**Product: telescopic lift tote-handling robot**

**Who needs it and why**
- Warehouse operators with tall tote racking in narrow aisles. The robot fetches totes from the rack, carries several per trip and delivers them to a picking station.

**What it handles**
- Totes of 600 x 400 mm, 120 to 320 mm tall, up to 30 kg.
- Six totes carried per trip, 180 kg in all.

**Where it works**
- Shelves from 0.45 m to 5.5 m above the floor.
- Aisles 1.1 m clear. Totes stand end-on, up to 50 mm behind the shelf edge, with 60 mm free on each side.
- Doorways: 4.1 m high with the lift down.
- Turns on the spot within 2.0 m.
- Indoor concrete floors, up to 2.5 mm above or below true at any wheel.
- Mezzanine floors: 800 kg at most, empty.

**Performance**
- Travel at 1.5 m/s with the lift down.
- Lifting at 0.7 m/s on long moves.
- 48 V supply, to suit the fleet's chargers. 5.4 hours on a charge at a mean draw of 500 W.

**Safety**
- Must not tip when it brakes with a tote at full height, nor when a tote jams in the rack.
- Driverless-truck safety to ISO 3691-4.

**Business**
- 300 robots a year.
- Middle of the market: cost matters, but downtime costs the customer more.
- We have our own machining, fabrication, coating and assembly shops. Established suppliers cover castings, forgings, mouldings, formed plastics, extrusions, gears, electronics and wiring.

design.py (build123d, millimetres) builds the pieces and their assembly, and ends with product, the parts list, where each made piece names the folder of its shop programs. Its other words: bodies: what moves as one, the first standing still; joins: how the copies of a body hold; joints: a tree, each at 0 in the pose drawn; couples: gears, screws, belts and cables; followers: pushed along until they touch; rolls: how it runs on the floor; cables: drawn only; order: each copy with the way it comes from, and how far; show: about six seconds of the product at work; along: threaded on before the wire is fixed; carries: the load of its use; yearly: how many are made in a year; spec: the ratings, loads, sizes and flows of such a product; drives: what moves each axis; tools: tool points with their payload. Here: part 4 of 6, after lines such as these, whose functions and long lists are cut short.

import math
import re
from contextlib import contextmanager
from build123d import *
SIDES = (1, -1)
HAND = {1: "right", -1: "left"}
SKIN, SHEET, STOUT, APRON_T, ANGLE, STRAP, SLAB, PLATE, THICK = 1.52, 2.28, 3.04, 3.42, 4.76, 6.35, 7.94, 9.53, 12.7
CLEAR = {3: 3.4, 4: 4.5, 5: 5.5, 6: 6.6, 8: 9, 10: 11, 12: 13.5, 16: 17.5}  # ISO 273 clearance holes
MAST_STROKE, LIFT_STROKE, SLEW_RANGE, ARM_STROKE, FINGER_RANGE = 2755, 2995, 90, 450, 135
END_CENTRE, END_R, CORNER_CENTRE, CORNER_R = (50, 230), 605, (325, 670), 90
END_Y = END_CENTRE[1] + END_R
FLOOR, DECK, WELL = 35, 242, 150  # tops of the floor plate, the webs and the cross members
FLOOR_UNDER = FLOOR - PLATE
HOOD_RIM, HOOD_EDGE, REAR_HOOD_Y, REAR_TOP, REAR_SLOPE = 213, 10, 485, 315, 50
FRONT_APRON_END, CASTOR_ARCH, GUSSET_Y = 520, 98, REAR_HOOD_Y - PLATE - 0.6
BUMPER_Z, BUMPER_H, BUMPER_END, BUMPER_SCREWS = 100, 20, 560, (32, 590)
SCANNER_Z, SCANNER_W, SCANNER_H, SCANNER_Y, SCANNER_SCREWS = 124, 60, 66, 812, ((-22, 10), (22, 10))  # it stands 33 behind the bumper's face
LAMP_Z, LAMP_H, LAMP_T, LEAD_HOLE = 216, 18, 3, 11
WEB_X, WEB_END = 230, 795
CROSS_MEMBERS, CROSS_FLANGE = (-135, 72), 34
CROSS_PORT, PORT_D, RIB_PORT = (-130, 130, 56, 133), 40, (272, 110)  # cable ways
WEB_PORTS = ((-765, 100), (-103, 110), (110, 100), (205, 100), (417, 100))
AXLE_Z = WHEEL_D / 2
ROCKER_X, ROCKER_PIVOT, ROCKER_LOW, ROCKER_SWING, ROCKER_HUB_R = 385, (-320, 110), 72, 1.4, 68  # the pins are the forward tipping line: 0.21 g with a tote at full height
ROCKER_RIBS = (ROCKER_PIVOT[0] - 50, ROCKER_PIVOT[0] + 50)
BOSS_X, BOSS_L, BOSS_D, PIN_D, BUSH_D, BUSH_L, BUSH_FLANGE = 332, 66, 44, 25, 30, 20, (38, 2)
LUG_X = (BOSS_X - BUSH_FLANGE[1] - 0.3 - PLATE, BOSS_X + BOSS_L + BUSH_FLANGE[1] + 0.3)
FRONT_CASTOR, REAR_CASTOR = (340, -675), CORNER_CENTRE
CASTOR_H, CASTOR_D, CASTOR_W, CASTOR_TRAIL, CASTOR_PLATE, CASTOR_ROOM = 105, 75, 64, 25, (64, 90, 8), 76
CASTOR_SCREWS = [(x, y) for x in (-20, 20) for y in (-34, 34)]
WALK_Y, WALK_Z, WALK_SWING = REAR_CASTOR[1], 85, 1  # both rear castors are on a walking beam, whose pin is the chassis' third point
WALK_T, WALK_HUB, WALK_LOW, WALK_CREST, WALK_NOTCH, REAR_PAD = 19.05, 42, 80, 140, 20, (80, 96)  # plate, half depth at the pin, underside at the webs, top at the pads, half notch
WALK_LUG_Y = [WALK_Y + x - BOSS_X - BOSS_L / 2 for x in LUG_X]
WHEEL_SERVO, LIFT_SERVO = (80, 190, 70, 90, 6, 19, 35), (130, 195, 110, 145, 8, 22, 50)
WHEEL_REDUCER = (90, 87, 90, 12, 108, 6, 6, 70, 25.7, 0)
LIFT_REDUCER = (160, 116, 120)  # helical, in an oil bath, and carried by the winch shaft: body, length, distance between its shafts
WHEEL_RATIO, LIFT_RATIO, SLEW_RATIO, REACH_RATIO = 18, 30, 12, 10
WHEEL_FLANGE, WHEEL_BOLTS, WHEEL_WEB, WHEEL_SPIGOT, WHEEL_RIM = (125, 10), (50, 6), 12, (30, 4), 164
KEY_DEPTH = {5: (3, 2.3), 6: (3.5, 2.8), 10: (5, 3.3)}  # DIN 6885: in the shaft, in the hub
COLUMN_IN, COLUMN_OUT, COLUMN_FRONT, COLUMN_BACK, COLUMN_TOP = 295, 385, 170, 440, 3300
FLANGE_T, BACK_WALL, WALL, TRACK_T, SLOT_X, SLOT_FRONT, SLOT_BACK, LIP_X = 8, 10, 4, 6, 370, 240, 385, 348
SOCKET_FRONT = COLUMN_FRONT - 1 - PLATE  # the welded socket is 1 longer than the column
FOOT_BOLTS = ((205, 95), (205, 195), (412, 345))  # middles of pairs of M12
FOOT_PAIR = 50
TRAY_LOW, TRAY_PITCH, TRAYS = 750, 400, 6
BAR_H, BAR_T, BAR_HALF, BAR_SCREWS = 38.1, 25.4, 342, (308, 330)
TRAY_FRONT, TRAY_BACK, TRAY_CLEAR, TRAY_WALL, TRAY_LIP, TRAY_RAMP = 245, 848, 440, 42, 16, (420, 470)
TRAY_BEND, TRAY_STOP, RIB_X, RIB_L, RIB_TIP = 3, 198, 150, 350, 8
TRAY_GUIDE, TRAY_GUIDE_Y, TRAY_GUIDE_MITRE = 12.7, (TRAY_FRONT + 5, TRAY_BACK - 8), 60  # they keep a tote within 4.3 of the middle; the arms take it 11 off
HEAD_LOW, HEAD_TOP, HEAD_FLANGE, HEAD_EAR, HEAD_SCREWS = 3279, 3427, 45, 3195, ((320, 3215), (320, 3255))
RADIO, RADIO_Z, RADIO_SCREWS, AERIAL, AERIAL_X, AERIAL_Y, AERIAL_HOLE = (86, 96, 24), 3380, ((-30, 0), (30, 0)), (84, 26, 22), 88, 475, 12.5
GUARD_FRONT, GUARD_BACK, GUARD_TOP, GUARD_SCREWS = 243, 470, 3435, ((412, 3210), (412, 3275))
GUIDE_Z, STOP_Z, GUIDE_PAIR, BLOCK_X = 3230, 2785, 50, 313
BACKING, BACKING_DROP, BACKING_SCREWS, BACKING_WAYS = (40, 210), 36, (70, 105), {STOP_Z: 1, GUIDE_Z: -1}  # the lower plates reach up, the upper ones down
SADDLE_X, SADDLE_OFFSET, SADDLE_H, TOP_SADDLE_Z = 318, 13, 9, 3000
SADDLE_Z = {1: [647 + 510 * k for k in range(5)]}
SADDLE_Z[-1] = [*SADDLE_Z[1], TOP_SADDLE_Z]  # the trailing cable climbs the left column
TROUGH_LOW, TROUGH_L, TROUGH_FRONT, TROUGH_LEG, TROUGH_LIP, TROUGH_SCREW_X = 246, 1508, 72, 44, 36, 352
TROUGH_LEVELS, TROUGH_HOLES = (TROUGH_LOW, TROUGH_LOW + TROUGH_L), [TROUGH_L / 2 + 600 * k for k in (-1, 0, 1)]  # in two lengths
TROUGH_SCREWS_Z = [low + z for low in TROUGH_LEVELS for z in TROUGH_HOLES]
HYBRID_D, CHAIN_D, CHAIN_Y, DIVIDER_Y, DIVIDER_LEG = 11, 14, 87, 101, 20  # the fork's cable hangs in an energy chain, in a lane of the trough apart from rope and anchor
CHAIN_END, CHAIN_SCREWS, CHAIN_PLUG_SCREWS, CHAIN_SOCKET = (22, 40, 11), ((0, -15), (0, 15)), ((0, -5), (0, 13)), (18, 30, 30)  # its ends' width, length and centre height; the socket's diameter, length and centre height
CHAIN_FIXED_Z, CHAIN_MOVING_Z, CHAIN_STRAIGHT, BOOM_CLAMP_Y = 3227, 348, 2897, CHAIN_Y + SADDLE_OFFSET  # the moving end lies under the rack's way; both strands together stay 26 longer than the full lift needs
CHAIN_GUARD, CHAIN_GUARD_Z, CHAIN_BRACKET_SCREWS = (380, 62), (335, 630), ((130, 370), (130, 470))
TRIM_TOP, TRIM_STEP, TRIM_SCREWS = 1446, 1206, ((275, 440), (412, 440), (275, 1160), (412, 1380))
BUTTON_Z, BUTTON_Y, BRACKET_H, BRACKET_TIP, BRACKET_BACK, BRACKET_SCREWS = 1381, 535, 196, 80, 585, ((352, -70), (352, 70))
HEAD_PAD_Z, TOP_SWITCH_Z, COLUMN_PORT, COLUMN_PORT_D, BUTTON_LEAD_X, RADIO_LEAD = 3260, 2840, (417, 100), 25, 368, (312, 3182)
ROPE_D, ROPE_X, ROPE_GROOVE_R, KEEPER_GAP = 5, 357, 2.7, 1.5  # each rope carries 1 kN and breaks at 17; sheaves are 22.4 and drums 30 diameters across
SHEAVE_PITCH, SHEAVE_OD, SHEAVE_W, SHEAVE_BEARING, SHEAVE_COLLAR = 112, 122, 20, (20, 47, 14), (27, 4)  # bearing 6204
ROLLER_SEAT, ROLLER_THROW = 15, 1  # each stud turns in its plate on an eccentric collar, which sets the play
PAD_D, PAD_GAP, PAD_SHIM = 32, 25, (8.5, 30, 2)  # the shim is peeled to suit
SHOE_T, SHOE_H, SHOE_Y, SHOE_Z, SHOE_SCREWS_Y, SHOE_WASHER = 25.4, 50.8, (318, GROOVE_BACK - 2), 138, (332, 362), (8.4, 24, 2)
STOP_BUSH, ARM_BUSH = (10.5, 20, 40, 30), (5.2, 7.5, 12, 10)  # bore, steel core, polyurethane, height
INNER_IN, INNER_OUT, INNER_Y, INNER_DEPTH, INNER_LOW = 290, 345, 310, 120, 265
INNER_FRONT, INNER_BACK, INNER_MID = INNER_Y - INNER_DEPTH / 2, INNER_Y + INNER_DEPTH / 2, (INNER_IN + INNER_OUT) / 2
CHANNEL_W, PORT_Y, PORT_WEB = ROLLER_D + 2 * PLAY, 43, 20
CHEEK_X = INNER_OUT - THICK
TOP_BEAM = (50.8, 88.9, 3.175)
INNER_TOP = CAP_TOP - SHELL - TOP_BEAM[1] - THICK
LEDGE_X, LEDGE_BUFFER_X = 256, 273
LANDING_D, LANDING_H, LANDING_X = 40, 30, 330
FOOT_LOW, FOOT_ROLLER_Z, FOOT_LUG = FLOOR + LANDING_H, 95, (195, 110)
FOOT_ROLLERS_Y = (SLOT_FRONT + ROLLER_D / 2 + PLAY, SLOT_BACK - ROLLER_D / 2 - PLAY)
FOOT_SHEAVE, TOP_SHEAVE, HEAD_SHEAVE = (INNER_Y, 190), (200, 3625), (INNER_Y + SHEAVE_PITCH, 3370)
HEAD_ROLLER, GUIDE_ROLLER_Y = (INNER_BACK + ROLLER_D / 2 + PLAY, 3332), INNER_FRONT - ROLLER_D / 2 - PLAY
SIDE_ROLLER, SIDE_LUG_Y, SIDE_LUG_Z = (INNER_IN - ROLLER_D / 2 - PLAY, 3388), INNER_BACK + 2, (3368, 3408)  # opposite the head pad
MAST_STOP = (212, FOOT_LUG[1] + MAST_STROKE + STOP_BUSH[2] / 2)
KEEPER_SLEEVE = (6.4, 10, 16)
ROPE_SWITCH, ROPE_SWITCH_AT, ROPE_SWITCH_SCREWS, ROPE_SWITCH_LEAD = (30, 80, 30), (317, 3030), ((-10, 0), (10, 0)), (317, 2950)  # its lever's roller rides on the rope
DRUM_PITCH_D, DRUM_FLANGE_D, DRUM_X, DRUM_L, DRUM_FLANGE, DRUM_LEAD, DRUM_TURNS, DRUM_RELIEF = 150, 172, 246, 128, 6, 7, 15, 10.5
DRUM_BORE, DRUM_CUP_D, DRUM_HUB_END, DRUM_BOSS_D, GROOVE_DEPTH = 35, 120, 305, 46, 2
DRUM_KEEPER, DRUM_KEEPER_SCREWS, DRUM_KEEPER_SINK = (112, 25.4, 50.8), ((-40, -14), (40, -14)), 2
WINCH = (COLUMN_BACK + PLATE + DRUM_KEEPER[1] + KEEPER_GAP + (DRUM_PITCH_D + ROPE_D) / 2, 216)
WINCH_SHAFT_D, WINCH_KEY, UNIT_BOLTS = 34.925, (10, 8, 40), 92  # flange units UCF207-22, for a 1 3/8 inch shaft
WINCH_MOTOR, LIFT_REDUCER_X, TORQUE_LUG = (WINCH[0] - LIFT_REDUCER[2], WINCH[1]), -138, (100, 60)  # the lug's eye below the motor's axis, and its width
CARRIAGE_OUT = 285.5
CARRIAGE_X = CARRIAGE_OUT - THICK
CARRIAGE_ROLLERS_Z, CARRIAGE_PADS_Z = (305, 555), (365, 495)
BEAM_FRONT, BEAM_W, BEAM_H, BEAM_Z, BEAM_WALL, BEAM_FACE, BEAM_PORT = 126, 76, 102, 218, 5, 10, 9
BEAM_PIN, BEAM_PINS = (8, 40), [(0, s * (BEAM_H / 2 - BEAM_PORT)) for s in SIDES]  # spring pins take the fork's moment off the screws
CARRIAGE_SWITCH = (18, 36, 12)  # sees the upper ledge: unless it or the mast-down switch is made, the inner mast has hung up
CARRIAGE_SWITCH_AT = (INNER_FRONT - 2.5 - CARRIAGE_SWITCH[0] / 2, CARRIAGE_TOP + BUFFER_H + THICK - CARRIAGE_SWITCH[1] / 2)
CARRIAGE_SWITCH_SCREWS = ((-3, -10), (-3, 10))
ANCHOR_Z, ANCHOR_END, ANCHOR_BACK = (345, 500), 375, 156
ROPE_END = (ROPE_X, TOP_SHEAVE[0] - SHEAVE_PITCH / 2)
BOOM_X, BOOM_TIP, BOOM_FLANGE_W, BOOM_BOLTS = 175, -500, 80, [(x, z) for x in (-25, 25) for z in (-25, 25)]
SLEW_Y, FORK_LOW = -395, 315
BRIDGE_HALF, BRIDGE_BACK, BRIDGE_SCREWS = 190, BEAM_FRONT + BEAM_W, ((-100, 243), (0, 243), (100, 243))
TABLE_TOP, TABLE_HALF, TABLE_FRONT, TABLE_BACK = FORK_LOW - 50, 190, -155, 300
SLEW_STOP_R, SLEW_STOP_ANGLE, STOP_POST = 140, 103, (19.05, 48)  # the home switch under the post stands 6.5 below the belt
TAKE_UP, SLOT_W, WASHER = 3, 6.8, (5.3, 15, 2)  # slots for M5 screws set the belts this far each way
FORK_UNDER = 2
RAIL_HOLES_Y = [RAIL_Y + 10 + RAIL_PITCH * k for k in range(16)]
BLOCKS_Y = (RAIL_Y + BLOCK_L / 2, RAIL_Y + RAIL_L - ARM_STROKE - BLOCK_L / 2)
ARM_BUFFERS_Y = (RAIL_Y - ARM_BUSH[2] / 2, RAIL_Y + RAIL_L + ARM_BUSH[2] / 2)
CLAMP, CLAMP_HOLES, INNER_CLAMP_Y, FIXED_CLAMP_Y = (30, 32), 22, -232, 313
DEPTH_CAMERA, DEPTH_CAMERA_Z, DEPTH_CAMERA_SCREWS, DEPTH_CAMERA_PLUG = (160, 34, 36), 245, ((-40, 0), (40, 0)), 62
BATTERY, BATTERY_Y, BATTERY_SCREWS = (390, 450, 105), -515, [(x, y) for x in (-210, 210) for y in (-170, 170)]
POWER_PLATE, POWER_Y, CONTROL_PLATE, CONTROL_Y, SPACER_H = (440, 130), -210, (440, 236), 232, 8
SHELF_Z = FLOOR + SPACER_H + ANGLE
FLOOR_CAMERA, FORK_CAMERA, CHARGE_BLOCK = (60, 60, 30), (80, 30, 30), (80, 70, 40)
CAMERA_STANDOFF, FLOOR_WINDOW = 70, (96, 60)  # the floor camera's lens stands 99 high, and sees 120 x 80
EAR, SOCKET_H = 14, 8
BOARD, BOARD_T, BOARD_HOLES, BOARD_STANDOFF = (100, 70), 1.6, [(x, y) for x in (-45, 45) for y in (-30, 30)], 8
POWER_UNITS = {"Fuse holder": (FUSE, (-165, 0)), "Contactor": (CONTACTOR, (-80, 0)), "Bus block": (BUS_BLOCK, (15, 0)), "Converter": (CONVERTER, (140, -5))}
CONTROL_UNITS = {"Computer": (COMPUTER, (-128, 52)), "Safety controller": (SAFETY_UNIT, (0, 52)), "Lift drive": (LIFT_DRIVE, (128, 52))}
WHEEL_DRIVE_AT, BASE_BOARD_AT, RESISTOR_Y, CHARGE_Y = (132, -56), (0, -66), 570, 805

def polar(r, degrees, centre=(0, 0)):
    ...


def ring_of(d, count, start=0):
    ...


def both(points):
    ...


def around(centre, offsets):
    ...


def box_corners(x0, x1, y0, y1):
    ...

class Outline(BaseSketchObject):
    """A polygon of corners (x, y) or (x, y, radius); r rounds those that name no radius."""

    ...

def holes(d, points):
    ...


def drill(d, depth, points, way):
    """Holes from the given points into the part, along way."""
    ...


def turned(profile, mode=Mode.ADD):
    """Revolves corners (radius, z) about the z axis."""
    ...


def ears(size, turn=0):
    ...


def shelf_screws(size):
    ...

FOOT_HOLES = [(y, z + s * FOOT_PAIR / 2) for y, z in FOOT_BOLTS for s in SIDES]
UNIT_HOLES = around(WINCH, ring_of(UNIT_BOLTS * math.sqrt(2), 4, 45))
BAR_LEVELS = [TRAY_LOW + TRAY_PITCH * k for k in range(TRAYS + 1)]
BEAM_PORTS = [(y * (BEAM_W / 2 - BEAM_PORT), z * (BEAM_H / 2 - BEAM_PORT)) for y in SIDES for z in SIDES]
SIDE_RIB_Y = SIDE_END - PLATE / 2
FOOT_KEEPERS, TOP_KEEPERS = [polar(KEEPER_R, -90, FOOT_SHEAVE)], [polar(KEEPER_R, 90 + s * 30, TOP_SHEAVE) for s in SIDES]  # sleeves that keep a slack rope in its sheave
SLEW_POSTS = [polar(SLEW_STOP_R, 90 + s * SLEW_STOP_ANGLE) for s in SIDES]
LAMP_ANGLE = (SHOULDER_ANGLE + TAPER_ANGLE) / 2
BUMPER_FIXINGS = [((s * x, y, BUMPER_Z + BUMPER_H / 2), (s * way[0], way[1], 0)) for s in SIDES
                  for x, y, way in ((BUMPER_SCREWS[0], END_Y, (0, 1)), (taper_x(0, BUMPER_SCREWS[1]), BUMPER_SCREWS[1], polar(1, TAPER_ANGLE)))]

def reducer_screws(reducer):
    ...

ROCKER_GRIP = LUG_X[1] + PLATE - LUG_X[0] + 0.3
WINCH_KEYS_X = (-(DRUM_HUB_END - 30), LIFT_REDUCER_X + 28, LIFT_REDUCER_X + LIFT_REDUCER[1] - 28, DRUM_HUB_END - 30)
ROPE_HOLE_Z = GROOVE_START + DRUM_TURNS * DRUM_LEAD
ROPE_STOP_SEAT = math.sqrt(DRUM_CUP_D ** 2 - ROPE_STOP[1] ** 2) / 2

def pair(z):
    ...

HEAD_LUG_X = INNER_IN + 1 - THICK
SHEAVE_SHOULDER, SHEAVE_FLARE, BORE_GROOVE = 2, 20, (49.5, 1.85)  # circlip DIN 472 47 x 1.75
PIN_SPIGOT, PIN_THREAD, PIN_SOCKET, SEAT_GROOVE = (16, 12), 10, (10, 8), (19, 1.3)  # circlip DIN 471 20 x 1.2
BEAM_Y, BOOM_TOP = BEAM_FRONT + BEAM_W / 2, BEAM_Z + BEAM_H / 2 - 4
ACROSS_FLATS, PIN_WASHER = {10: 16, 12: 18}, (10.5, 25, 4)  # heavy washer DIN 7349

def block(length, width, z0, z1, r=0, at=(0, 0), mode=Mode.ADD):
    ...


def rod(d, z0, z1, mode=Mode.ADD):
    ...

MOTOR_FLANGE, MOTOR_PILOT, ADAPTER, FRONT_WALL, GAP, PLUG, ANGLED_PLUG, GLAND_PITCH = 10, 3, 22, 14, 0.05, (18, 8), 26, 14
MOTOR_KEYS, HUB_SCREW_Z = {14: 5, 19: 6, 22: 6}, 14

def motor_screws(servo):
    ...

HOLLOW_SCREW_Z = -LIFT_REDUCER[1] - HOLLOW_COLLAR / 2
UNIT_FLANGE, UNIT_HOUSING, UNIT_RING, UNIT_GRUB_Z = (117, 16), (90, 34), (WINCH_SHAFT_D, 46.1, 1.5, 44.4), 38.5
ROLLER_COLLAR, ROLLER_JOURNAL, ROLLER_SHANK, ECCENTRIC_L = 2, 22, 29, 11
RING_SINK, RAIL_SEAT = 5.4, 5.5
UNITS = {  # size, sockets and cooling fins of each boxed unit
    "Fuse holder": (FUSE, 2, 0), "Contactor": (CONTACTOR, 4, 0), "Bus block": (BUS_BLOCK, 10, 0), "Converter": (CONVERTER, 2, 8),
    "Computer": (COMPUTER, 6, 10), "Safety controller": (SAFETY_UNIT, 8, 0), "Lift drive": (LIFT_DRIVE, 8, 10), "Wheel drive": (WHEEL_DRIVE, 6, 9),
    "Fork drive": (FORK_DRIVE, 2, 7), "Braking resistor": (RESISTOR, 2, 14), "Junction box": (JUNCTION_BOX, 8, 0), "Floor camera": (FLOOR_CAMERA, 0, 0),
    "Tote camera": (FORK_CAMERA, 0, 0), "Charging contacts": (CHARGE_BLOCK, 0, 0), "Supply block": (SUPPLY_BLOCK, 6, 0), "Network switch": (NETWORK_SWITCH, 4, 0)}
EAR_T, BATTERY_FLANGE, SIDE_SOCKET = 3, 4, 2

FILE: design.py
def make_depth_camera():
    length, width, high = DEPTH_CAMERA
    with BuildPart() as camera:
        block(length, width, 0, high, 12)
        fillet(camera.edges().group_by(Axis.Z)[-1], 3)
        block(12, 12, -SOCKET_H, 0, at=(DEPTH_CAMERA_PLUG, 0))
        drill(14, 2, [(x, 0, high) for x in (-48, 0, 48)], (0, 0, -1))
        drill(4, 10, [(*p, 0) for p in DEPTH_CAMERA_SCREWS], (0, 0, 1))
    return camera.part


SWITCH_L, TOP_SWITCH = 50, (18, 36, COLUMN_OUT - FLANGE_T - INNER_OUT - 2)


def make_barrel_sensor():
    """M12 x 1; its face is z = 0, and it looks along +z."""
    with BuildPart() as sensor:
        turned([(0, -SWITCH_L), (4, -SWITCH_L), (6, 2 - SWITCH_L), (6, -0.5), (5.5, 0), (0, 0)])
    return sensor.part


def make_top_switch():
    with BuildPart() as switch:
        block(*TOP_SWITCH[:2], 0, TOP_SWITCH[2], 2)
        drill(4, 10, [(0, s * 10, 0) for s in SIDES], (0, 0, 1))
    return switch.part


def make_carriage_switch():
    with BuildPart() as switch:
        block(*CARRIAGE_SWITCH[:2], 0, CARRIAGE_SWITCH[2], 2)
        drill(CLEAR[4], CARRIAGE_SWITCH[2], [(*p, 0) for p in CARRIAGE_SWITCH_SCREWS], (0, 0, 1))
    return switch.part


ROPE_LEVER, ROPE_LEVER_AT, ROPE_ROLLER = 40, (ROPE_SWITCH[0] / 2, 25, ROPE_SWITCH[2] / 2), (18, 32)


def make_rope_switch():
    """Its lever's shaft passes through the head, and serves either side."""
    with BuildPart() as switch:
        block(*ROPE_SWITCH[:2], 0, ROPE_SWITCH[2], 3)
        block(14, 2 * SOCKET_H, ROPE_SWITCH[2] / 2 - 7, ROPE_SWITCH[2] / 2 + 7, at=(0, -ROPE_SWITCH[1] / 2))
        drill(CLEAR[4], ROPE_SWITCH[2], [(*p, 0) for p in ROPE_SWITCH_SCREWS], (0, 0, 1))
        drill(8 + 2 * GAP, ROPE_SWITCH[0], [ROPE_LEVER_AT], (-1, 0, 0))
    return switch.part


def make_rope_switch_lever():
    """About its shaft, with z = 0 on the head's side and the arm along x."""
    with BuildPart() as lever:
        rod(8, -ROPE_SWITCH[0], 1)
        with BuildSketch(Plane.XY.offset(0.5)):
            with Locations((ROPE_LEVER / 2, 0)):
                SlotCenterToCenter(ROPE_LEVER, 14)
        extrude(amount=4)
        with Locations((ROPE_LEVER, 0)):
            rod(ROPE_ROLLER[0], 4.5, 4.5 + ROPE_ROLLER[1])
    return lever.part


def chain_end(size, screw, screws):
    """On its mounting face, with the chain along y."""
    width, length, centre = size
    block(width, length, 0, centre + width / 2, 2)
    drill(screw, CHAIN_THREAD, [(*p, 0) for p in screws], (0, 0, 1))


CHAIN_THREAD = 5.2


def make_chain_end(size, screw, screws, bore):
    """It also grips the cable."""
    with BuildPart() as end:
        chain_end(size, screw, screws)
        drill(bore, size[1], [(0, -size[1] / 2, size[2])], (0, 1, 0))
    return end.part


def make_chain_plug():
    """Its angled socket points down, beside the chain."""
    d, length, centre = CHAIN_SOCKET
    with BuildPart() as end:
        chain_end(CHAIN_END, 4, CHAIN_PLUG_SCREWS)
        with Locations(Plane(origin=(0, -CHAIN_END[1] / 2, centre), z_dir=Y)):
            rod(d, 0, length)
    return end.part


def make_cable_clip(screw_hole, depth, bore=HYBRID_D):
    """About its screw; the cable runs along y."""
    with BuildPart() as clip:
        with BuildSketch(Plane.XZ):
            Outline([(-SADDLE_OFFSET - 8.5, 0), (7, 0), (7, 2 * SADDLE_H, 1), (-SADDLE_OFFSET - 8.5, 2 * SADDLE_H, 5)])
            holes(bore, [(-SADDLE_OFFSET, SADDLE_H)])
        extrude(amount=7, both=True)
        drill(screw_hole, depth, [(0, 0, 0)], (0, 0, 1))
    return clip.part


BARREL, CONTACTS_DEEP = (22, 13), 47


def make_button_body():
    """z = 0 is the panel's face."""
    with BuildPart() as body:
        turned([(0, -BARREL[1]), (BARREL[0] / 2, -BARREL[1]), (BARREL[0] / 2, 0), (14.75, 0), (14.75, 11, 1.2), (9.15, 11), (9.15, 5), (0, 5)])
    return body.part


def make_stop_head():
    with BuildPart() as head:
        turned([(0, 10), (9, 10), (9, 20), (20, 20, 1.5), (20, 39, 9.5), (0, 39)])
    return head.part


def make_push_head():
    with BuildPart() as head:
        turned([(0, 8), (9, 8), (9, 13, 1), (0, 13)])
    return head.part


def make_sounder():
    """z = 0 is the panel's face."""
    with BuildPart() as sounder:
        turned([(0, -CONTACTS_DEEP), (10, -CONTACTS_DEEP), (10, -BARREL[1]), (BARREL[0] / 2, -BARREL[1]), (BARREL[0] / 2, 0), (14.75, 0), (14.75, 11, 1.2), (0, 11)])
        drill(3, 2, [(*p, 11) for p in [(0, 0), *ring_of(14, 6)]], (0, 0, -1))
    return sounder.part


def make_switch_key():
    with BuildPart() as key:
        rod(18, 5.1, 12)
        block(2, 8, 12, 22)
        with BuildSketch(Plane.YZ):
            Outline(box_corners(-12, 12, 20, 40), 7)
        extrude(amount=1, both=True)
    return key.part


def make_contact_block():
    with BuildPart() as contacts:
        block(29.5, 29.5, -BARREL[1] - 6, -BARREL[1], 2)
        block(20, 38, -CONTACTS_DEEP, -BARREL[1] - 6)
    return contacts.part

# ---------------------------------------------------------------- where each copy goes, and in what order

PLACES, BODIES, BODY_OF, SCREWS = {}, {"base": []}, {}, {}
ORDER, JOINS, JOINTS, COUPLES, DRIVES = [], [], [], [], []
X, Y, Z = Vector(1, 0, 0), Vector(0, 1, 0), Vector(0, 0, 1)
CAP, BUTTON, FLUSH, HEXAGON, GRUB = ("Cap screw", "ISO4762"), ("Button screw", "ISO7380"), ("Countersunk screw", "ISO10642"), ("Bolt", "ISO4017"), ("Set screw", "ISO4026")


def xyz(vector):
    return [round(v, 4) + 0 for v in Vector(vector)]


def facing(origin, z_dir, x_dir=None):
    return Plane(origin=origin, z_dir=z_dir, x_dir=x_dir).location


def lengthwise(s, x, t):
    """A plate drawn across y and z, on side s, from x outward."""
    return Plane.YZ.offset(x if s > 0 else -x - t).location


def crosswise(s, y, t):
    """A plate drawn across x and z, on side s, from y rearward."""
    return facing((0, y + (t if s > 0 else 0), 0), -s * Y, s * X)


def level(s, at, t):
    """A plate drawn in plan, on side s, from at upward."""
    return facing(Vector(at) + Z * (0 if s > 0 else t), s * Z, s * X)


def on_floor(x, y, turn=0):
    return Pos(x, y, FLOOR) * Rot(0, 0, turn)


class Stage:
    """A body, the point from which its pieces are placed, and the list of steps that takes them."""

    def __init__(self, body, origin=(0, 0, 0), steps=ORDER):
        self.body, self.origin, self.steps = body, Vector(origin), steps

    def on(self, other):
        return Stage(other.body, other.origin, self.steps)

    def add(self, name, location=Pos()):
        PLACES.setdefault(name, []).append(Pos(self.origin) * location)
        copy = f"{name}-{len(PLACES[name])}"
        BODIES.setdefault(self.body, []).append(copy)
        BODY_OF[copy] = self.body
        return copy

    def put(self, copies, *path, **words):
        """path: the moves that take the copies from their places outward."""
        step = {"put": list(copies), **words}
        if len(path) == 1:
            step.update({"from": xyz(path[0].normalized()), "travel": round(path[0].length, 1)})
        elif path:
            step["path"] = [xyz(move) for move in path]
        self.steps.append(step)

    def fit(self, name, location=Pos(), *path, **joins):
        copy = self.add(name, location)
        self.put([copy], *path)
        JOINS.extend([copy, other, kind] for kind, others in joins.items() for other in others)
        return copy

    def screws(self, kind, d, length, points, way, *then, **words):
        name = f"{kind[0]} M{d}x{length} with thread lock"  # a nylon patch on every screw: the whole robot shakes
        SCREWS[name] = f"{kind[1]} M{d}x{length}"
        self.put([self.add(name, facing(p, way)) for p in points], way * (length + 1), *then, **words)

    def screws_of(self, at, kind, d, length, points, z, up=1, *then, **words):
        """Screws at points in the plane z of a piece placed at at."""
        plane = Plane(at)
        self.screws(kind, d, length, [plane.from_local_coords((*p, z)) for p in points], plane.z_dir * up, *then, **words)

    @contextmanager
    def group(self, name, *path):
        aside = Stage(self.body, self.origin, [])
        yield aside
        self.steps.append({"group": name, "steps": aside.steps})
        self.put([f"@{name}"], *path)

    def joint(self, name, kind, at, axis, shift=(0, 0, 0), **words):
        JOINTS.append({"name": name, "type": kind, "on": self.body, "moves": name, "at": xyz(self.origin + at), "axis": xyz(axis), **words})
        return Stage(name, self.origin + shift, self.steps)

    def hinge(self, name, at, **words):
        """A body that turns about the z axis of a location."""
        return self.joint(name, "hinge", at.position, Plane(at).z_dir, **words)

    def unit(self, name, ears_at, screw_length, *then):
        way = Plane(ears_at).z_dir
        self.fit(name, ears_at, way * (UNITS[name][0][2] + 20), *then)
        self.screws_of(ears_at, CAP, 4, screw_length, ears(UNITS[name][0]), EAR_T)


def gear_motor(stage, output, name, at, reducer, servo, ratio, output_at=Pos()):
    """A servo on its reducer; gives the motor's two parts and the reducer's housing."""
    back, way = at * Pos(0, 0, -reducer[1]), Plane(at).z_dir
    rotor = stage.hinge(f"{output.body} rotor", at)
    sun, shaft = rotor.add(f"{name} reducer input", at), output.add(f"{name} reducer output", at * output_at)
    housing = stage.add(f"{name} reducer", at)
    stage.put([housing, sun, shaft])
    motor = [stage.add(f"{name} motor", back), rotor.add(f"{name} motor rotor", back)]
    stage.put(motor, -way * (servo[6] + 5))
    stage.screws_of(back, CAP, servo[4], 20, motor_screws(servo), -MOTOR_FLANGE, -1)
    rotor.screws_of(back * Pos(0, 0, HUB_SCREW_Z) * Rot(0, -90, 0), GRUB, 5, 6, [(0, 0)], servo[5] / 2 + 6, 1, -Plane(at).x_dir * servo[0] / 2)
    COUPLES.append({"follows": rotor.body, "drive": output.body, "ratio": ratio, "between": [sun, shaft], "unit": True})
    return motor, housing


def track_roller(stage, name, at, way, *then):
    """On the face of a thick plate, with its eccentric at mid-throw."""
    stud = facing(Vector(at) + Z * ROLLER_THROW, way, Z)
    stage.put([stage.add("Track roller stud", stud), stage.hinge(name, stud).add("Track roller", stud)], way * (ROLLER_SHANK + 1), *then)
    stage.fit("Flange lock nut", facing(stud.position - way * THICK, -way, Z), -way * 18)


def slide_pad(stage, at, way, *path):
    stage.fit("Pad shim", facing(at, way), *path)
    stage.fit("Slide pad", facing(Vector(at) + way * PAD_SHIM[2], way), *path)


def rope_keepers(stage, s, points):
    for p in points:
        stage.fit("Rope keeper", facing((s * INNER_OUT, *p), s * X), s * X * 25)
    stage.screws(CAP, 6, 25, [(s * (INNER_OUT + KEEPER_SLEEVE[2]), *p) for p in points], s * X)


def sheave(stage, name, at, way):
    """On the outer face of a cheek, at at."""
    along = lambda z: facing(Vector(at) + way * z, way)
    collar, width = SHEAVE_COLLAR[1], SHEAVE_BEARING[2]
    wheel = stage.hinge(name, along(0))
    with stage.group(name, way * (PIN_SPIGOT[1] + 2)) as aside:
        rim = aside.on(wheel).fit("Sheave", along(collar - SHEAVE_SHOULDER))
        rings = [aside.on(wheel).add("Sheave bearing outer ring", along(collar)), aside.add("Sheave bearing inner ring", along(collar))]
        aside.put(rings, way * SHEAVE_W)
        aside.on(wheel).fit("Bore circlip", along(collar + width), way * 6, snap=[rim])
        pin = aside.fit("Sheave pin", along(0), -way * 30)
        aside.fit("Sheave circlip", along(collar + width), way * 6, snap=[pin])
    stage.fit("Pin washer", along(-THICK - PIN_WASHER[2]), -way * 5)
    stage.screws_of(along(0), HEXAGON, 10, 25, [(0, 0)], -THICK - PIN_WASHER[2], -1)


def stop_bush(stage, name, bush, at, screw, length):
    way = Plane(at).z_dir
    stage.put([stage.add(f"{name} core", at), stage.add(name, at)], way * 10)
    stage.screws_of(at, CAP, screw, length, [(0, 0)], bush[3])


def slot_screws(stage, points):
    """From below, each on its washer."""
    stage.put([stage.add("Slot washer", facing(p, -Z)) for p in points], -Z * 5)
    stage.screws(CAP, 5, 20, [Vector(p) - Z * WASHER[2] for p in points], -Z)


def castor(stage, name, at):
    swivel = stage.hinge(f"{name} swivel", Pos(*at))
    axle = facing((at[0], at[1] + CASTOR_TRAIL, CASTOR_D / 2), -X)
    wheel = swivel.hinge(f"{name} wheel", axle).add("Castor wheel", axle)
    stage.put([stage.add("Castor plate", Pos(*at)), swivel.add("Castor fork", Pos(*at)), wheel], -Z * CASTOR_H)
    stage.screws_of(Pos(*at), CAP, 8, 20, CASTOR_SCREWS, CASTOR_H + PLATE)
    WHEELS.append([f"{name} wheel", wheel])


def panel_switch(stage, kind, name, at, panel):
    way = Plane(at).z_dir
    if kind == "Stop button":
        head = stage.joint(name, "slide", at.position, -way, range=[0, 5]).add("Stop button head", at)
    elif kind == "Push button":
        head = stage.joint(name, "slide", at.position, -way, range=[0, 3]).add("Push button head", at)
    else:
        head = stage.hinge(name, at, range=[-90, 0]).add("Key switch lock", at)
    stage.put([stage.add(kind, at), head], way * 20)
    stage.fit(f"{kind} nut", at * Pos(0, 0, -panel - 6), -way * 15)
    stage.fit(f"{kind} contacts", at, -way * 10)


def barrel_sensor(stage, name, at, way, nut_at, nut_way, *path):
    stage.fit(name, facing(at, way), *path)
    stage.fit("Sensor nut", facing(nut_at, nut_way), nut_way * 40)


def grommet(stage, at, way, host, name="Grommet"):
    """Pushed into its hole along way."""
    stage.fit(name, facing(at, way), -way * (6 if name == "Grommet" else 12), press=[host])  # it is held by a lip behind the wall


def io_board(stage, at):
    way = Plane(at).z_dir
    stage.put([stage.add("Standoff", at * Pos(*p)) for p in BOARD_HOLES], way * 8)
    stage.fit("IO board", at * Pos(0, 0, BOARD_STANDOFF), way * 20)
    stage.screws_of(at, BUTTON, 3, 6, BOARD_HOLES, BOARD_STANDOFF + BOARD_T)


WHEELS, HALF_TURN = [], Rot(0, 0, 180)
ENDS = (HALF_TURN, Pos())  # pieces drawn at the rear, turned to the front and as they are


def weld_chassis(base):
    lift = Z * 400
    floor = base.fit("Floor plate", Pos(0, 0, FLOOR_UNDER))
    webs = {s: base.fit("Chassis web", lengthwise(s, WEB_X, PLATE), lift, weld=[floor]) for s in SIDES}
    for y in CROSS_MEMBERS:
        base.fit("Cross member", Pos(0, y), lift, weld=[floor, *webs.values()])
    base.fit("Motor plate", lengthwise(1, LIFT_REDUCER_X - THICK, THICK), lift, weld=[floor])
    for y in WALK_LUG_Y:  # reamed in line before the rear apron goes on
        base.fit("Walking beam lug", crosswise(1, y, PLATE), lift, weld=[floor, *webs.values()])
    aprons = [base.fit(name, end, lift, weld=[floor]) for name, end in zip(("Front apron", "Rear apron"), ENDS)]
    for apron, end in zip(aprons, ENDS):
        base.fit("Scanner shelf", end * Pos(0, 0, SCANNER_Z - ANGLE), lift, weld=[apron])
    for s in SIDES:
        ribs = [base.fit("Rocker rib", crosswise(s, y - PLATE / 2, PLATE), lift, weld=[floor, webs[s]]) for y in ROCKER_RIBS]
        for x in LUG_X:
            base.fit("Rocker lug", lengthwise(s, x, PLATE) * Pos(ROCKER_PIVOT[0], 0), lift, weld=[floor, *ribs])
        cheek = base.fit("Mast cheek", lengthwise(s, COLUMN_OUT, PLATE), lift, weld=[floor])
        base.fit("Mast front plate", crosswise(s, SOCKET_FRONT, PLATE), lift, weld=[floor, webs[s], cheek])
        back = base.fit("Mast back plate", crosswise(s, COLUMN_BACK, PLATE), lift, weld=[floor, webs[s], cheek])
        base.fit("Drum shield", level(s, (0, 0, REAR_TOP - ANGLE), ANGLE), lift, weld=[back])
        base.fit("Side rib", crosswise(s, SIDE_RIB_Y - PLATE / 2, PLATE), lift, weld=[floor, cheek])
        base.fit("Hood gusset", crosswise(s, GUSSET_Y, PLATE), lift, weld=[floor, aprons[1]])


def line_cable_ways(base):
    for k, s in enumerate(SIDES):
        for p in WEB_PORTS:
            grommet(base, (s * WEB_X, *p), s * X, f"Chassis web-{k + 1}", "Plate grommet")
        for n, y in enumerate(ROCKER_RIBS):
            grommet(base, (s * RIB_PORT[0], y - PLATE / 2, RIB_PORT[1]), Y, f"Rocker rib-{2 * k + n + 1}", "Plate grommet")


def fit_running_gear(base, s):
    out, side = s * X, HAND[s]
    pivot = lambda x, way=out: facing((s * x, *ROCKER_PIVOT), way)
    rocker = base.joint(f"{side} rocker", "hinge", pivot(ROCKER_X).position, X, range=[-ROCKER_SWING, ROCKER_SWING], holds_by="load")
    with rocker.group(f"{side} rocker", Z * 220) as aside:
        plate = aside.fit("Rocker plate", lengthwise(s, ROCKER_X - THICK, THICK))
        boss = aside.fit("Rocker boss", pivot(BOSS_X), out * 70, weld=[plate])
        aside.fit("Front castor pad", level(s, (s * FRONT_CASTOR[0], FRONT_CASTOR[1], CASTOR_H), PLATE), -Z * 20, weld=[plate])
        for x, way in ((BOSS_X, out), (BOSS_X + BOSS_L, -out)):
            aside.fit("Rocker bush", pivot(x, way), -way * (BUSH_L + 2), press=[boss])
    pin = base.fit("Rocker pin", pivot(LUG_X[1] + PLATE, -out), out * 100)
    base.fit("Rocker circlip", pivot(LUG_X[1] + PLATE - ROCKER_GRIP, -out), -out * 8, snap=[pin])
    castor(rocker, f"{side} front castor", (s * FRONT_CASTOR[0], FRONT_CASTOR[1]))

    face = facing((s * (ROCKER_X - THICK), 0, AXLE_Z), out, Y)
    wheel = rocker.hinge(f"{side} wheel", face)
    with rocker.group(f"{side} wheel drive", -out * 173, Z * 220) as aside:
        motor, _ = gear_motor(aside, aside.on(wheel), "Wheel", face, WHEEL_REDUCER, WHEEL_SERVO, WHEEL_RATIO)
    rocker.screws_of(face, CAP, 6, 20, reducer_screws(WHEEL_REDUCER), THICK)
    seat = face * Pos(0, 0, WHEEL_REDUCER[8])
    tyre = wheel.add("Drive tyre", seat)
    wheel.put([wheel.add("Drive wheel hub", seat), tyre], out * 8, Z * 260)
    wheel.screws_of(seat, CAP, 8, 25, ring_of(*WHEEL_BOLTS), WHEEL_WEB)
    WHEELS.append([wheel.body, tyre])
    DRIVES.append({"joint": wheel.body, "by": motor, "rated": 52, "peak": 130, "speed": 975, "brake": True})

def fit_walking_beam(base):
    """It has a rocker's boss, bushes and pin."""
    pivot = lambda y, way=Y: facing((0, y, WALK_Z), way)
    beam = base.hinge("walking beam", pivot(WALK_Y), range=[-WALK_SWING, WALK_SWING], holds_by="load")
    with beam.group("walking beam", Z * 300) as aside:
        plate = aside.fit("Walking beam", crosswise(1, WALK_Y - WALK_T / 2, WALK_T))
        boss = aside.fit("Rocker boss", pivot(WALK_Y - BOSS_L / 2), Y * 70, weld=[plate])
        for x, y in both([REAR_CASTOR]):
            aside.fit("Rear castor pad", Pos(x, y, CASTOR_H), -Z * 40, weld=[plate])
        for s in SIDES:
            aside.fit("Rocker bush", pivot(WALK_Y + s * BOSS_L / 2, -s * Y), s * Y * (BUSH_L + 2), press=[boss])
    pin = base.fit("Rocker pin", pivot(WALK_LUG_Y[1] + PLATE, -Y), Y * 100, X * 80, Z * 220)
    base.fit("Rocker circlip", pivot(WALK_LUG_Y[1] + PLATE - ROCKER_GRIP, -Y), -Y * 8, snap=[pin])
    for s in SIDES:
        castor(beam, f"{HAND[s]} rear castor", (s * REAR_CASTOR[0], REAR_CASTOR[1]))


def fit_winch(base):
    """Gives the motor's two parts."""
    axis = lambda x, way: facing((x, *WINCH), way, Z)
    key = lambda x: Pos(x, WINCH[0], WINCH[1] + WINCH_SHAFT_D / 2 - KEY_DEPTH[WINCH_KEY[0]][0])
    face, winch = facing((LIFT_REDUCER_X, *WINCH_MOTOR), -X, -Z), base.hinge("winch", axis(0, X))
    for s in SIDES:
        at = facing((s * (DRUM_X + DRUM_L / 2), COLUMN_BACK + PLATE, WINCH[1]), Y, -X)
        base.fit("Drum keeper", at, Y * 30)
        base.screws_of(at, FLUSH, 5, 30, DRUM_KEEPER_SCREWS, DRUM_KEEPER[1] - DRUM_KEEPER_SINK, 1, Y * 20, Z * 200)
    with winch.group("winch", Y * 92, Z * 260) as aside:
        aside.fit("Winch shaft", Pos(0, *WINCH))
        aside.put([aside.add("Winch key", key(x)) for x in WINCH_KEYS_X[1:3]], Z * 10)
        with aside.on(base).group("winch drive", -X * (DRUM_HUB_END + 210)) as drive:
            motor, housing = gear_motor(drive, drive.on(winch), "Lift", face, LIFT_REDUCER, LIFT_SERVO, LIFT_RATIO, Pos(0, -LIFT_REDUCER[2]) * HALF_TURN)
            eye = face * Pos(TORQUE_LUG[0], 0, -STOP_BUSH[3])
            bush = drive.add("Stop bush", eye)
            drive.put([drive.add("Stop bush core", eye), bush], -X * (STOP_BUSH[3] + 2))
            JOINS.append([bush, housing, "press"])
        aside.screws(GRUB, 8, 10, [(LIFT_REDUCER_X - HOLLOW_SCREW_Z, WINCH[0], WINCH[1] - WINCH_SHAFT_D / 2 - 10)], -Z)
        for s in SIDES:
            unit = axis(s * WEB_X, -s * X)
            aside.put([aside.on(base).add("Flange bearing", unit), aside.add("Flange bearing inner ring", unit)], s * X * 125)
            aside.screws(GRUB, 6, 6, [(s * (WEB_X - UNIT_GRUB_Z), WINCH[0], WINCH[1] - WINCH_SHAFT_D / 2 - 6)], -Z)
            aside.fit("Winch key", key(s * WINCH_KEYS_X[-1]), Z * 10)
            aside.fit(f"{HAND[s].title()} drum", axis(s * DRUM_X, s * X), s * X * 80)
            aside.fit("End washer", axis(s * DRUM_HUB_END, s * X), s * X * 80)
            aside.screws(HEXAGON, 10, 25, [(s * (DRUM_HUB_END + ANGLE), *WINCH)], s * X)
            aside.fit("Rope stop", Pos(s * (DRUM_X + ROPE_HOLE_Z), WINCH[0], WINCH[1] - ROPE_STOP_SEAT), Z * 3, s * X * 25)
    for s in SIDES:
        bolts = [(s * (WEB_X - UNIT_FLANGE[1]), *p) for p in UNIT_HOLES]
        base.screws(HEXAGON, 12, 25, bolts[2:], -s * X, -Z * 30, Y * 120, Z * 220)
        base.screws(HEXAGON, 12, 25, bolts[:2], -s * X, Z * 120)
    base.screws_of(eye, CAP, 10, 40, [(0, 0)], 0, -1, -Y * 100, Z * 220)
    COUPLES.append({"follows": "winch", "drive": "lift", "ratio": 360 / (math.pi * DRUM_PITCH_D), "cable": True})
    return motor


def fit_base_electrics(base):
    for end, apron in zip(ENDS, ("Front apron-1", "Rear apron-1")):
        at, out = end * Pos(0, SCANNER_Y, SCANNER_Z), Plane(end).y_dir
        base.fit("Laser scanner", at, out * 80)
        base.screws_of(at, CAP, 4, 12, SCANNER_SCREWS, -ANGLE, -1, -Z * 100)
        grommet(base, out * (END_Y - APRON_T) + Z * (BUMPER_Z + BUMPER_H / 2), out, apron)
        base.fit("Bumper edge", end, out * 320)
        for p, way in BUMPER_FIXINGS:
            base.screws_of(end * facing(p, -Vector(way)), BUTTON, 5, 12, [(0, 0)], APRON_T, 1, -out * (60 if abs(p[0]) < SCANNER_W else 30), Z * 160)
    base.fit("Battery", on_floor(0, BATTERY_Y), Z * 220)
    base.screws_of(on_floor(0, BATTERY_Y), CAP, 8, 12, BATTERY_SCREWS, BATTERY_FLANGE)
    for name, size, y, units in (("Power plate", POWER_PLATE, POWER_Y, POWER_UNITS), ("Control plate", CONTROL_PLATE, CONTROL_Y, CONTROL_UNITS)):
        base.put([base.add("Plate spacer", on_floor(*p)) for p in around((0, y), shelf_screws(size))], Z * 220)
        with base.group(name.lower(), Z * 300) as aside:
            aside.fit(name, Pos(0, y, SHELF_Z - ANGLE))
            for unit, (_, at) in units.items():
                aside.unit(unit, Pos(at[0], y + at[1], SHELF_Z), 8)
            if units is CONTROL_UNITS:
                for x, v in both([WHEEL_DRIVE_AT]):
                    aside.unit("Wheel drive", Pos(x, y + v, SHELF_Z), 8)
                io_board(aside, Pos(BASE_BOARD_AT[0], y + BASE_BOARD_AT[1], SHELF_Z))
        base.screws_of(Pos(0, y), CAP, 5, 20, shelf_screws(size), SHELF_Z)
    base.put([base.add("Camera standoff", on_floor(*p)) for p in ears(FLOOR_CAMERA, 90)], Z * 10)
    base.unit("Floor camera", on_floor(0, 0, 90) * Pos(0, 0, CAMERA_STANDOFF), 10)
    base.fit("Charging contacts", on_floor(0, CHARGE_Y), -Y * 40, X * 100, Z * 220)
    base.screws_of(on_floor(0, CHARGE_Y), CAP, 4, 12, ears(CHARGE_BLOCK), EAR_T)
    for s in SIDES:
        (x, y), (dx, dy) = polar(CORNER_R, LAMP_ANGLE, CORNER_CENTRE), polar(1, LAMP_ANGLE)
        grommet(base, (s * x, -y, LAMP_Z + LAMP_H / 2), -Vector(s * dx, -dy, 0), "Front apron-1")


def rope_switch(stage, s):
    """A taut rope holds its sprung lever in; a slack or broken one lets it swing out, and the winch stops."""
    at = facing((s * ROPE_SWITCH_AT[0], COLUMN_BACK, ROPE_SWITCH_AT[1]), Y, -X)
    shaft = Plane(at).from_local_coords((-s * ROPE_LEVER_AT[0], *ROPE_LEVER_AT[1:]))
    rise = math.degrees(math.acos((HEAD_SHEAVE[0] + (SHEAVE_PITCH - ROPE_D - ROPE_ROLLER[0]) / 2 - shaft.Y) / ROPE_LEVER))
    lever = stage.joint(f"{HAND[s]} rope switch", "hinge", shaft, -X, range=[0, 30], holds_by="load")
    stage.put([stage.add("Rope switch", at), lever.add("Rope switch lever", facing(shaft, s * X, (0, *polar(1, rise))))], Y * 20)
    stage.screws_of(at, CAP, 4, 40, ROPE_SWITCH_SCREWS, ROPE_SWITCH[2])


def fit_outer_column(base, s):
    out, side = s * X, HAND[s]
    base.fit("Landing buffer", Pos(s * LANDING_X, INNER_Y, FLOOR), Z * 20)
    with base.group(f"{side} column", Z * 400) as aside:
        column = aside.fit(f"{side.title()} column")
        grommet(aside, (s * COLUMN_IN, *COLUMN_PORT), out, column, "Column grommet")
        for z in SADDLE_Z[s]:
            aside.fit("Cable saddle", facing((s * SADDLE_X, COLUMN_FRONT + FLANGE_T, z), Y, s * X), Y * 20)
        aside.screws(BUTTON, 5, 16, [(s * SADDLE_X, COLUMN_FRONT, z) for z in SADDLE_Z[s]], -Y)
        rope_switch(aside, s)
        grommet(aside, (s * ROPE_SWITCH_LEAD[0], COLUMN_BACK, ROPE_SWITCH_LEAD[1]), -Y, column)
        if s > 0:
            grommet(aside, (RADIO_LEAD[0], COLUMN_BACK, RADIO_LEAD[1]), -Y, column)
            at = facing((COLUMN_OUT - FLANGE_T, MAST_STOP[0], TOP_SWITCH_Z), -X, Y)
            aside.fit("Mast top switch", at, -X * 90)
            aside.screws_of(at, BUTTON, 4, 16, [(0, 10), (0, -10)], -FLANGE_T, -1)
        for y, z in sorted(FOOT_BOLTS, key=lambda p: -p[1]):
            aside.fit("Nut plate", lengthwise(s, COLUMN_OUT - FLANGE_T - THICK, THICK) * Pos(y, z), -Z * (z + FOOT_PAIR))
            aside.screws(FLUSH, 5, 16, [(s * COLUMN_OUT, y, z)], out)
    base.screws(HEXAGON, 12, 30, [(s * (COLUMN_OUT + PLATE), *p) for p in FOOT_HOLES], out)


def build_carriage(carriage):
    beam = carriage.fit("Carriage beam", facing((0, BEAM_Y, BEAM_Z), X, Y))
    for s in SIDES:
        out, side = s * X, HAND[s]
        with carriage.group(f"{side} carriage plate", out * 40) as aside:
            plate = aside.fit("Carriage plate", lengthwise(s, CARRIAGE_X, THICK))
            aside.fit("Rope anchor", Pos(s * (CARRIAGE_OUT + ANCHOR_END) / 2, 0), out * 20, weld=[plate])
        carriage.screws(BUTTON, 8, 30, [(s * CARRIAGE_OUT, *p) for p in around((BEAM_Y, BEAM_Z), BEAM_PORTS)], out)
        for p in around((BEAM_Y, BEAM_Z), BEAM_PINS):
            carriage.fit("Spring pin", facing((s * CARRIAGE_OUT, *p), out, Z), out * (BEAM_PIN[1] + 1), press=[plate, beam])
        for z, which in zip(CARRIAGE_ROLLERS_Z, ("lower", "upper")):
            track_roller(carriage, f"{side} {which} carriage roller", (s * CARRIAGE_OUT, INNER_Y, z), out)
        for z in CARRIAGE_PADS_Z:
            slide_pad(carriage, (s * CARRIAGE_OUT, INNER_Y, z), out, out * 10)
        carriage.screws(CAP, 8, 30, [(s * CARRIAGE_X, INNER_Y, z) for z in CARRIAGE_PADS_Z], -out)
        at = Vector(s * ROPE_END[0], ROPE_END[1], ANCHOR_Z[1])
        with carriage.group(f"{side} rope end", Z * 48) as aside:
            aside.fit("Rope terminal", Pos(at))
            aside.fit("Nut M10", Pos(at), -Z * 55)
        carriage.fit("Lock nut M10", facing(at - Z * STRAP, -Z), -Z * 45)
    at = facing((CARRIAGE_X, *CARRIAGE_SWITCH_AT), -X, Y)
    carriage.fit("Carriage switch", at, -X * 20)
    carriage.screws_of(at, CAP, 4, 20, CARRIAGE_SWITCH_SCREWS, CARRIAGE_SWITCH[2])


def build_inner_mast(mast, carriage):
    ledge = lambda s, z: level(s, (0, INNER_Y, z), THICK)
    ports = lambda s, z: [(s * INNER_MID, INNER_Y + k * PORT_Y, z) for k in SIDES]
    with mast.on(carriage).group("carriage") as aside:
        build_carriage(aside)
    for s in SIDES:
        out, side = s * X, HAND[s]
        with mast.group(f"{side} inner column", out * 60) as column:
            column.fit("Inner column", Pos(s * INNER_MID, INNER_Y, INNER_LOW) * Rot(0, 0, 90 - s * 90))
            with column.group(f"{side} mast foot", -Z * 20) as foot:
                plate = foot.fit("Column end plate", ledge(s, INNER_LOW - THICK))
                foot.fit("Foot plate", lengthwise(s, CHEEK_X, THICK), -Z * 20, weld=[plate])
                foot.fit("Ledge buffer", Pos(s * LEDGE_BUFFER_X, INNER_Y, INNER_LOW), Z * 15)
            column.screws(CAP, 12, 40, ports(s, INNER_LOW - THICK), -Z)
            for y, which in zip(FOOT_ROLLERS_Y, ("front", "rear")):
                track_roller(column, f"{side} {which} foot roller", (s * INNER_OUT, y, FOOT_ROLLER_Z), out)
            column.fit("Guide shoe", Pos(s * (CHEEK_X - SHOE_T / 2), 0, SHOE_Z), -out * 10)
            seats = [Vector(s * (CHEEK_X - SHOE_T), y, SHOE_Z) for y in SHOE_SCREWS_Y]
            column.put([column.add("Shoe washer", facing(p, -out)) for p in seats], -out * 5)
            column.screws(BUTTON, 8, 40, [p - out * SHOE_WASHER[2] for p in seats], -out)
            sheave(column, f"{side} foot sheave", (s * INNER_OUT, *FOOT_SHEAVE), out)
            rope_keepers(column, s, FOOT_KEEPERS)
    with mast.group("top frame", Z * 30) as top:
        beam = top.fit("Top beam", Pos(0, INNER_Y, INNER_TOP + THICK + TOP_BEAM[1] / 2))
        for s in SIDES:
            plate = top.fit("Column end plate", ledge(s, INNER_TOP), -Z * 20, weld=[beam])
            top.fit("Top cheek", lengthwise(s, CHEEK_X, THICK), s * X * 20, weld=[beam, plate])
            top.fit("Ledge buffer", facing((s * LEDGE_BUFFER_X, INNER_Y, INNER_TOP), -Z), -Z * 15)
    mast.screws(CAP, 12, 40, ports(1, INNER_TOP + THICK) + ports(-1, INNER_TOP + THICK), Z)
    for s in SIDES:
        sheave(mast, f"{HAND[s]} top sheave", (s * INNER_OUT, *TOP_SHEAVE), s * X)
        rope_keepers(mast, s, TOP_KEEPERS)


def fit_mast_head(base):
    for s in SIDES:
        out, side = s * X, HAND[s]
        block_at = lengthwise(s, BLOCK_X, THICK)
        with base.group(f"{side} stop block", -out * 90) as aside:
            aside.fit("Stop block", block_at)
            stop_bush(aside, "Stop bush", STOP_BUSH, facing((s * (BLOCK_X + THICK), *MAST_STOP), out), 10, 40)
        with base.group(f"{side} guide block", Z * 120) as aside:
            aside.fit("Guide block", block_at)
            track_roller(aside, f"{side} guide roller", (s * BLOCK_X, GUIDE_ROLLER_Y, GUIDE_Z), -out)
        for z, way in BACKING_WAYS.items():
            at = facing((s * (BLOCK_X + THICK / 2), COLUMN_FRONT, z), -Y, way * X)
            base.fit("Backing plate", at, -Y * 20)
            base.screws_of(at, BUTTON, 5, 12, [(0, v) for v in BACKING_SCREWS], ANGLE)
            base.screws_of(at, BUTTON, 8, 30, [(0, v) for v in pair(0)], ANGLE)  # low heads: the rope anchor passes 4.8 in front
        slide_pad(base, (s * SLOT_X, INNER_Y, HEAD_PAD_Z), -out, Z * 60)
        base.screws(BUTTON, 8, 35, [(s * COLUMN_OUT, INNER_Y, HEAD_PAD_Z)], out)
    with base.group("head beam", Y * 100) as head:
        beam = head.fit("Head beam")
        for s in SIDES:
            head.fit("Head cheek", lengthwise(s, CHEEK_X, THICK), -Y * 20, weld=[beam])
            lug = head.fit("Head lug", lengthwise(s, HEAD_LUG_X, THICK), -Y * 20, weld=[beam])
            head.fit("Side lug", crosswise(s, SIDE_LUG_Y, THICK), -Y * 20, weld=[lug])
            track_roller(head, f"{HAND[s]} head roller", (s * (HEAD_LUG_X + THICK), *HEAD_ROLLER), s * X, -Y * 70)
            track_roller(head, f"{HAND[s]} side roller", (s * SIDE_ROLLER[0], SIDE_LUG_Y, SIDE_ROLLER[1]), -Y)
            sheave(head, f"{HAND[s]} head sheave", (s * INNER_OUT, *HEAD_SHEAVE), s * X)
            head.fit("Aerial", Pos(s * AERIAL_X, AERIAL_Y, HEAD_TOP), Z * 20)
            head.fit("Sensor nut", facing((s * AERIAL_X, AERIAL_Y, HEAD_TOP - STRAP), -Z), -Z * 12)
        at = facing((0, COLUMN_BACK, RADIO_Z), -Y, X)
        head.fit("Radio", at, -Y * 20)
        head.screws_of(at, CAP, 4, 12, RADIO_SCREWS, -STRAP, -1)
    base.screws(CAP, 8, 16, [(x, COLUMN_BACK + STRAP, z) for x, z in both(HEAD_SCREWS)], Y)


def fit_trays_and_trim(base):
    for k, z in enumerate(BAR_LEVELS):
        if k == TRAYS:
            base.fit("Cross bar", Pos(0, COLUMN_BACK, z), Y * 50)
        else:
            with base.group(f"tray {k + 1}", Y * 220) as aside:
                bar = aside.fit("Cross bar", Pos(0, COLUMN_BACK, z))
                tray = aside.fit("Tray", Pos(0, 0, z + BAR_H / 2), Z * 20, weld=[bar])
                aside.fit("Tray sill", facing((0, TRAY_FRONT, z + BAR_H / 2 + SHEET), X, Y), -Y * 20, weld=[tray])
                for s in SIDES:
                    aside.fit("Tray guide", facing((s * (TRAY_CLEAR / 2 - TRAY_BEND - TRAY_GUIDE / 2), TRAY_GUIDE_Y[0], z + BAR_H / 2 + SHEET + TRAY_GUIDE / 2), s * Z, Y), Z * 45, weld=[tray])
                    aside.fit("Tray rib", lengthwise(s, RIB_X - STRAP / 2, STRAP) * Pos(COLUMN_BACK + BAR_T, z + BAR_H / 2), -Z * 45, weld=[bar, tray])
        base.screws(FLUSH, 8, 35, both([(x, COLUMN_BACK + BAR_T, z) for x in BAR_SCREWS]), Y)
    for s in SIDES:
        out, side = s * X, HAND[s]
        base.fit(f"{side.title()} sheave guard", Pos(), out * 50)
        base.screws(BUTTON, 5, 10, [(s * (COLUMN_OUT + SHEET), *p) for p in GUARD_SCREWS], out)
        base.fit("Mast trim", lengthwise(s, COLUMN_OUT, SKIN), out * 20)
        base.screws(BUTTON, 4, 8, [(s * (COLUMN_OUT + SKIN), *p) for p in TRIM_SCREWS], out)
        bracket = base.fit(f"{side.title()} button bracket", Pos(0, 0, BUTTON_Z), Y * 20)
        grommet(base, (s * BUTTON_LEAD_X, COLUMN_BACK + SHEET, BUTTON_Z), -Y, bracket)
        base.screws(BUTTON, 5, 10, [(s * x, COLUMN_BACK + SHEET, BUTTON_Z + z) for x, z in BRACKET_SCREWS], Y)
        panel_switch(base, "Stop button", f"{side} stop button", facing((s * COLUMN_OUT, BUTTON_Y, BUTTON_Z), out, Z), SHEET)
    for z in TROUGH_LEVELS:
        with base.group(f"trough at {z}", -Y * 20) as aside:
            trough = aside.fit("Cable trough", Pos(0, 0, z))
            aside.fit("Trough divider", Pos(0, 0, z), X * 50, weld=[trough])
    base.screws(BUTTON, 5, 10, [(-TROUGH_SCREW_X, COLUMN_FRONT - SKIN, z) for z in TROUGH_SCREWS_Z], -Y, X * 10, -Y * 100)
    at = facing((SKIN - COLUMN_OUT, CHAIN_Y, CHAIN_FIXED_Z), X, Y)
    base.fit("Chain end", at, Z * 70)
    base.screws_of(at, BUTTON, 4, 6, CHAIN_SCREWS, -SKIN, -1)


def fit_boom(carriage):
    with carriage.group("boom", -Y * 40) as boom:
        table = boom.fit("Slew table", Pos(0, SLEW_Y, TABLE_TOP - PLATE))
        for s in SIDES:
            arm = boom.fit("Boom", lengthwise(s, BOOM_X - THICK / 2, THICK), -Z * 60, weld=[table])
            boom.fit("Boom flange", Pos(s * BOOM_X, 0, BEAM_Z) * crosswise(s, BEAM_FRONT - PLATE, PLATE), Y * 20, weld=[arm])
    carriage.screws(CAP, 8, 20, [(x, BEAM_FRONT - PLATE, z) for x, z in both(around((BOOM_X, BEAM_Z), BOOM_BOLTS))], -Y)
    clamp = facing((-BOOM_X, BOOM_CLAMP_Y, BOOM_TOP), Z, Y)
    carriage.fit("Cable clamp", clamp, Z * 20)
    carriage.screws_of(clamp, BUTTON, 5, 30, [(0, 0)], 2 * SADDLE_H)
    with carriage.group("chain bracket", -Y * 90) as aside:
        aside.fit("Chain bracket")
        at = facing((SHEET - CARRIAGE_X, CHAIN_Y, CHAIN_MOVING_Z), X, Y)
        aside.fit("Chain plug", at, X * 20)
        aside.screws_of(at, BUTTON, 4, 6, CHAIN_PLUG_SCREWS, -SHEET, -1)
    carriage.screws(BUTTON, 5, 12, [(SHEET - CARRIAGE_X, *p) for p in CHAIN_BRACKET_SCREWS], X)
    carriage.fit("Tote bridge", Pos(), -Y * 10, Z * 70)
    carriage.screws(BUTTON, 8, 12, [(x, BEAM_FRONT - SHEET, z) for x, z in BRIDGE_SCREWS], -Y)
    stop_bush(carriage, "Stop bush", STOP_BUSH, Pos(0, SLEW_Y + SLEW_STOP_R, TABLE_TOP), 10, 40)
    at, post_end = Vector(*SLEW_POSTS[0], TABLE_TOP) + Y * SLEW_Y, FORK_LOW + FORK_UNDER - STOP_POST[1]
    barrel_sensor(carriage, "Proximity switch", (at.X, at.Y, post_end - 2), Z, at - Z * PLATE, -Z, -Z * 20)


def rail_with_blocks(stage, slider, s, x, z):
    """On the inner face of an arm, at x; gives what slides the blocks clear of the screws behind them."""
    at = facing((s * x, 0, z), -s * X, Y)
    blocks = [stage.on(slider).add("Arm rail block", at * Pos(y, 0)) for y in BLOCKS_Y]
    clear = {copy: xyz(Y * ARM_STROKE / 2) for copy in blocks}
    stage.put([stage.add("Arm rail", at), *blocks], -s * X * 20)
    stage.screws_of(at, CAP, 3, 12, [(y, 0) for y in RAIL_HOLES_Y[5:]], RAIL_SEAT)
    stage.screws_of(at, CAP, 3, 12, [(y, 0) for y in RAIL_HOLES_Y[:5]], RAIL_SEAT, aside=clear)
    for y in ARM_BUFFERS_Y:
        stop_bush(stage, "Arm buffer", ARM_BUSH, at * Pos(y, 0), 5, 16)
    return clear


def belt_clamp(stage, at, sheet, length):
    """at lies on the arm's face toward the belt."""
    way = Plane(at).z_dir
    stage.fit("Clamp spacer", at, Z * 50)
    stage.fit("Belt clamp", at * Pos(0, 0, STRAP), way * 2.7, Z * 50)
    stage.screws_of(at, FLUSH, 4, length, [(0, s * CLAMP_HOLES / 2) for s in SIDES], -sheet, -1)
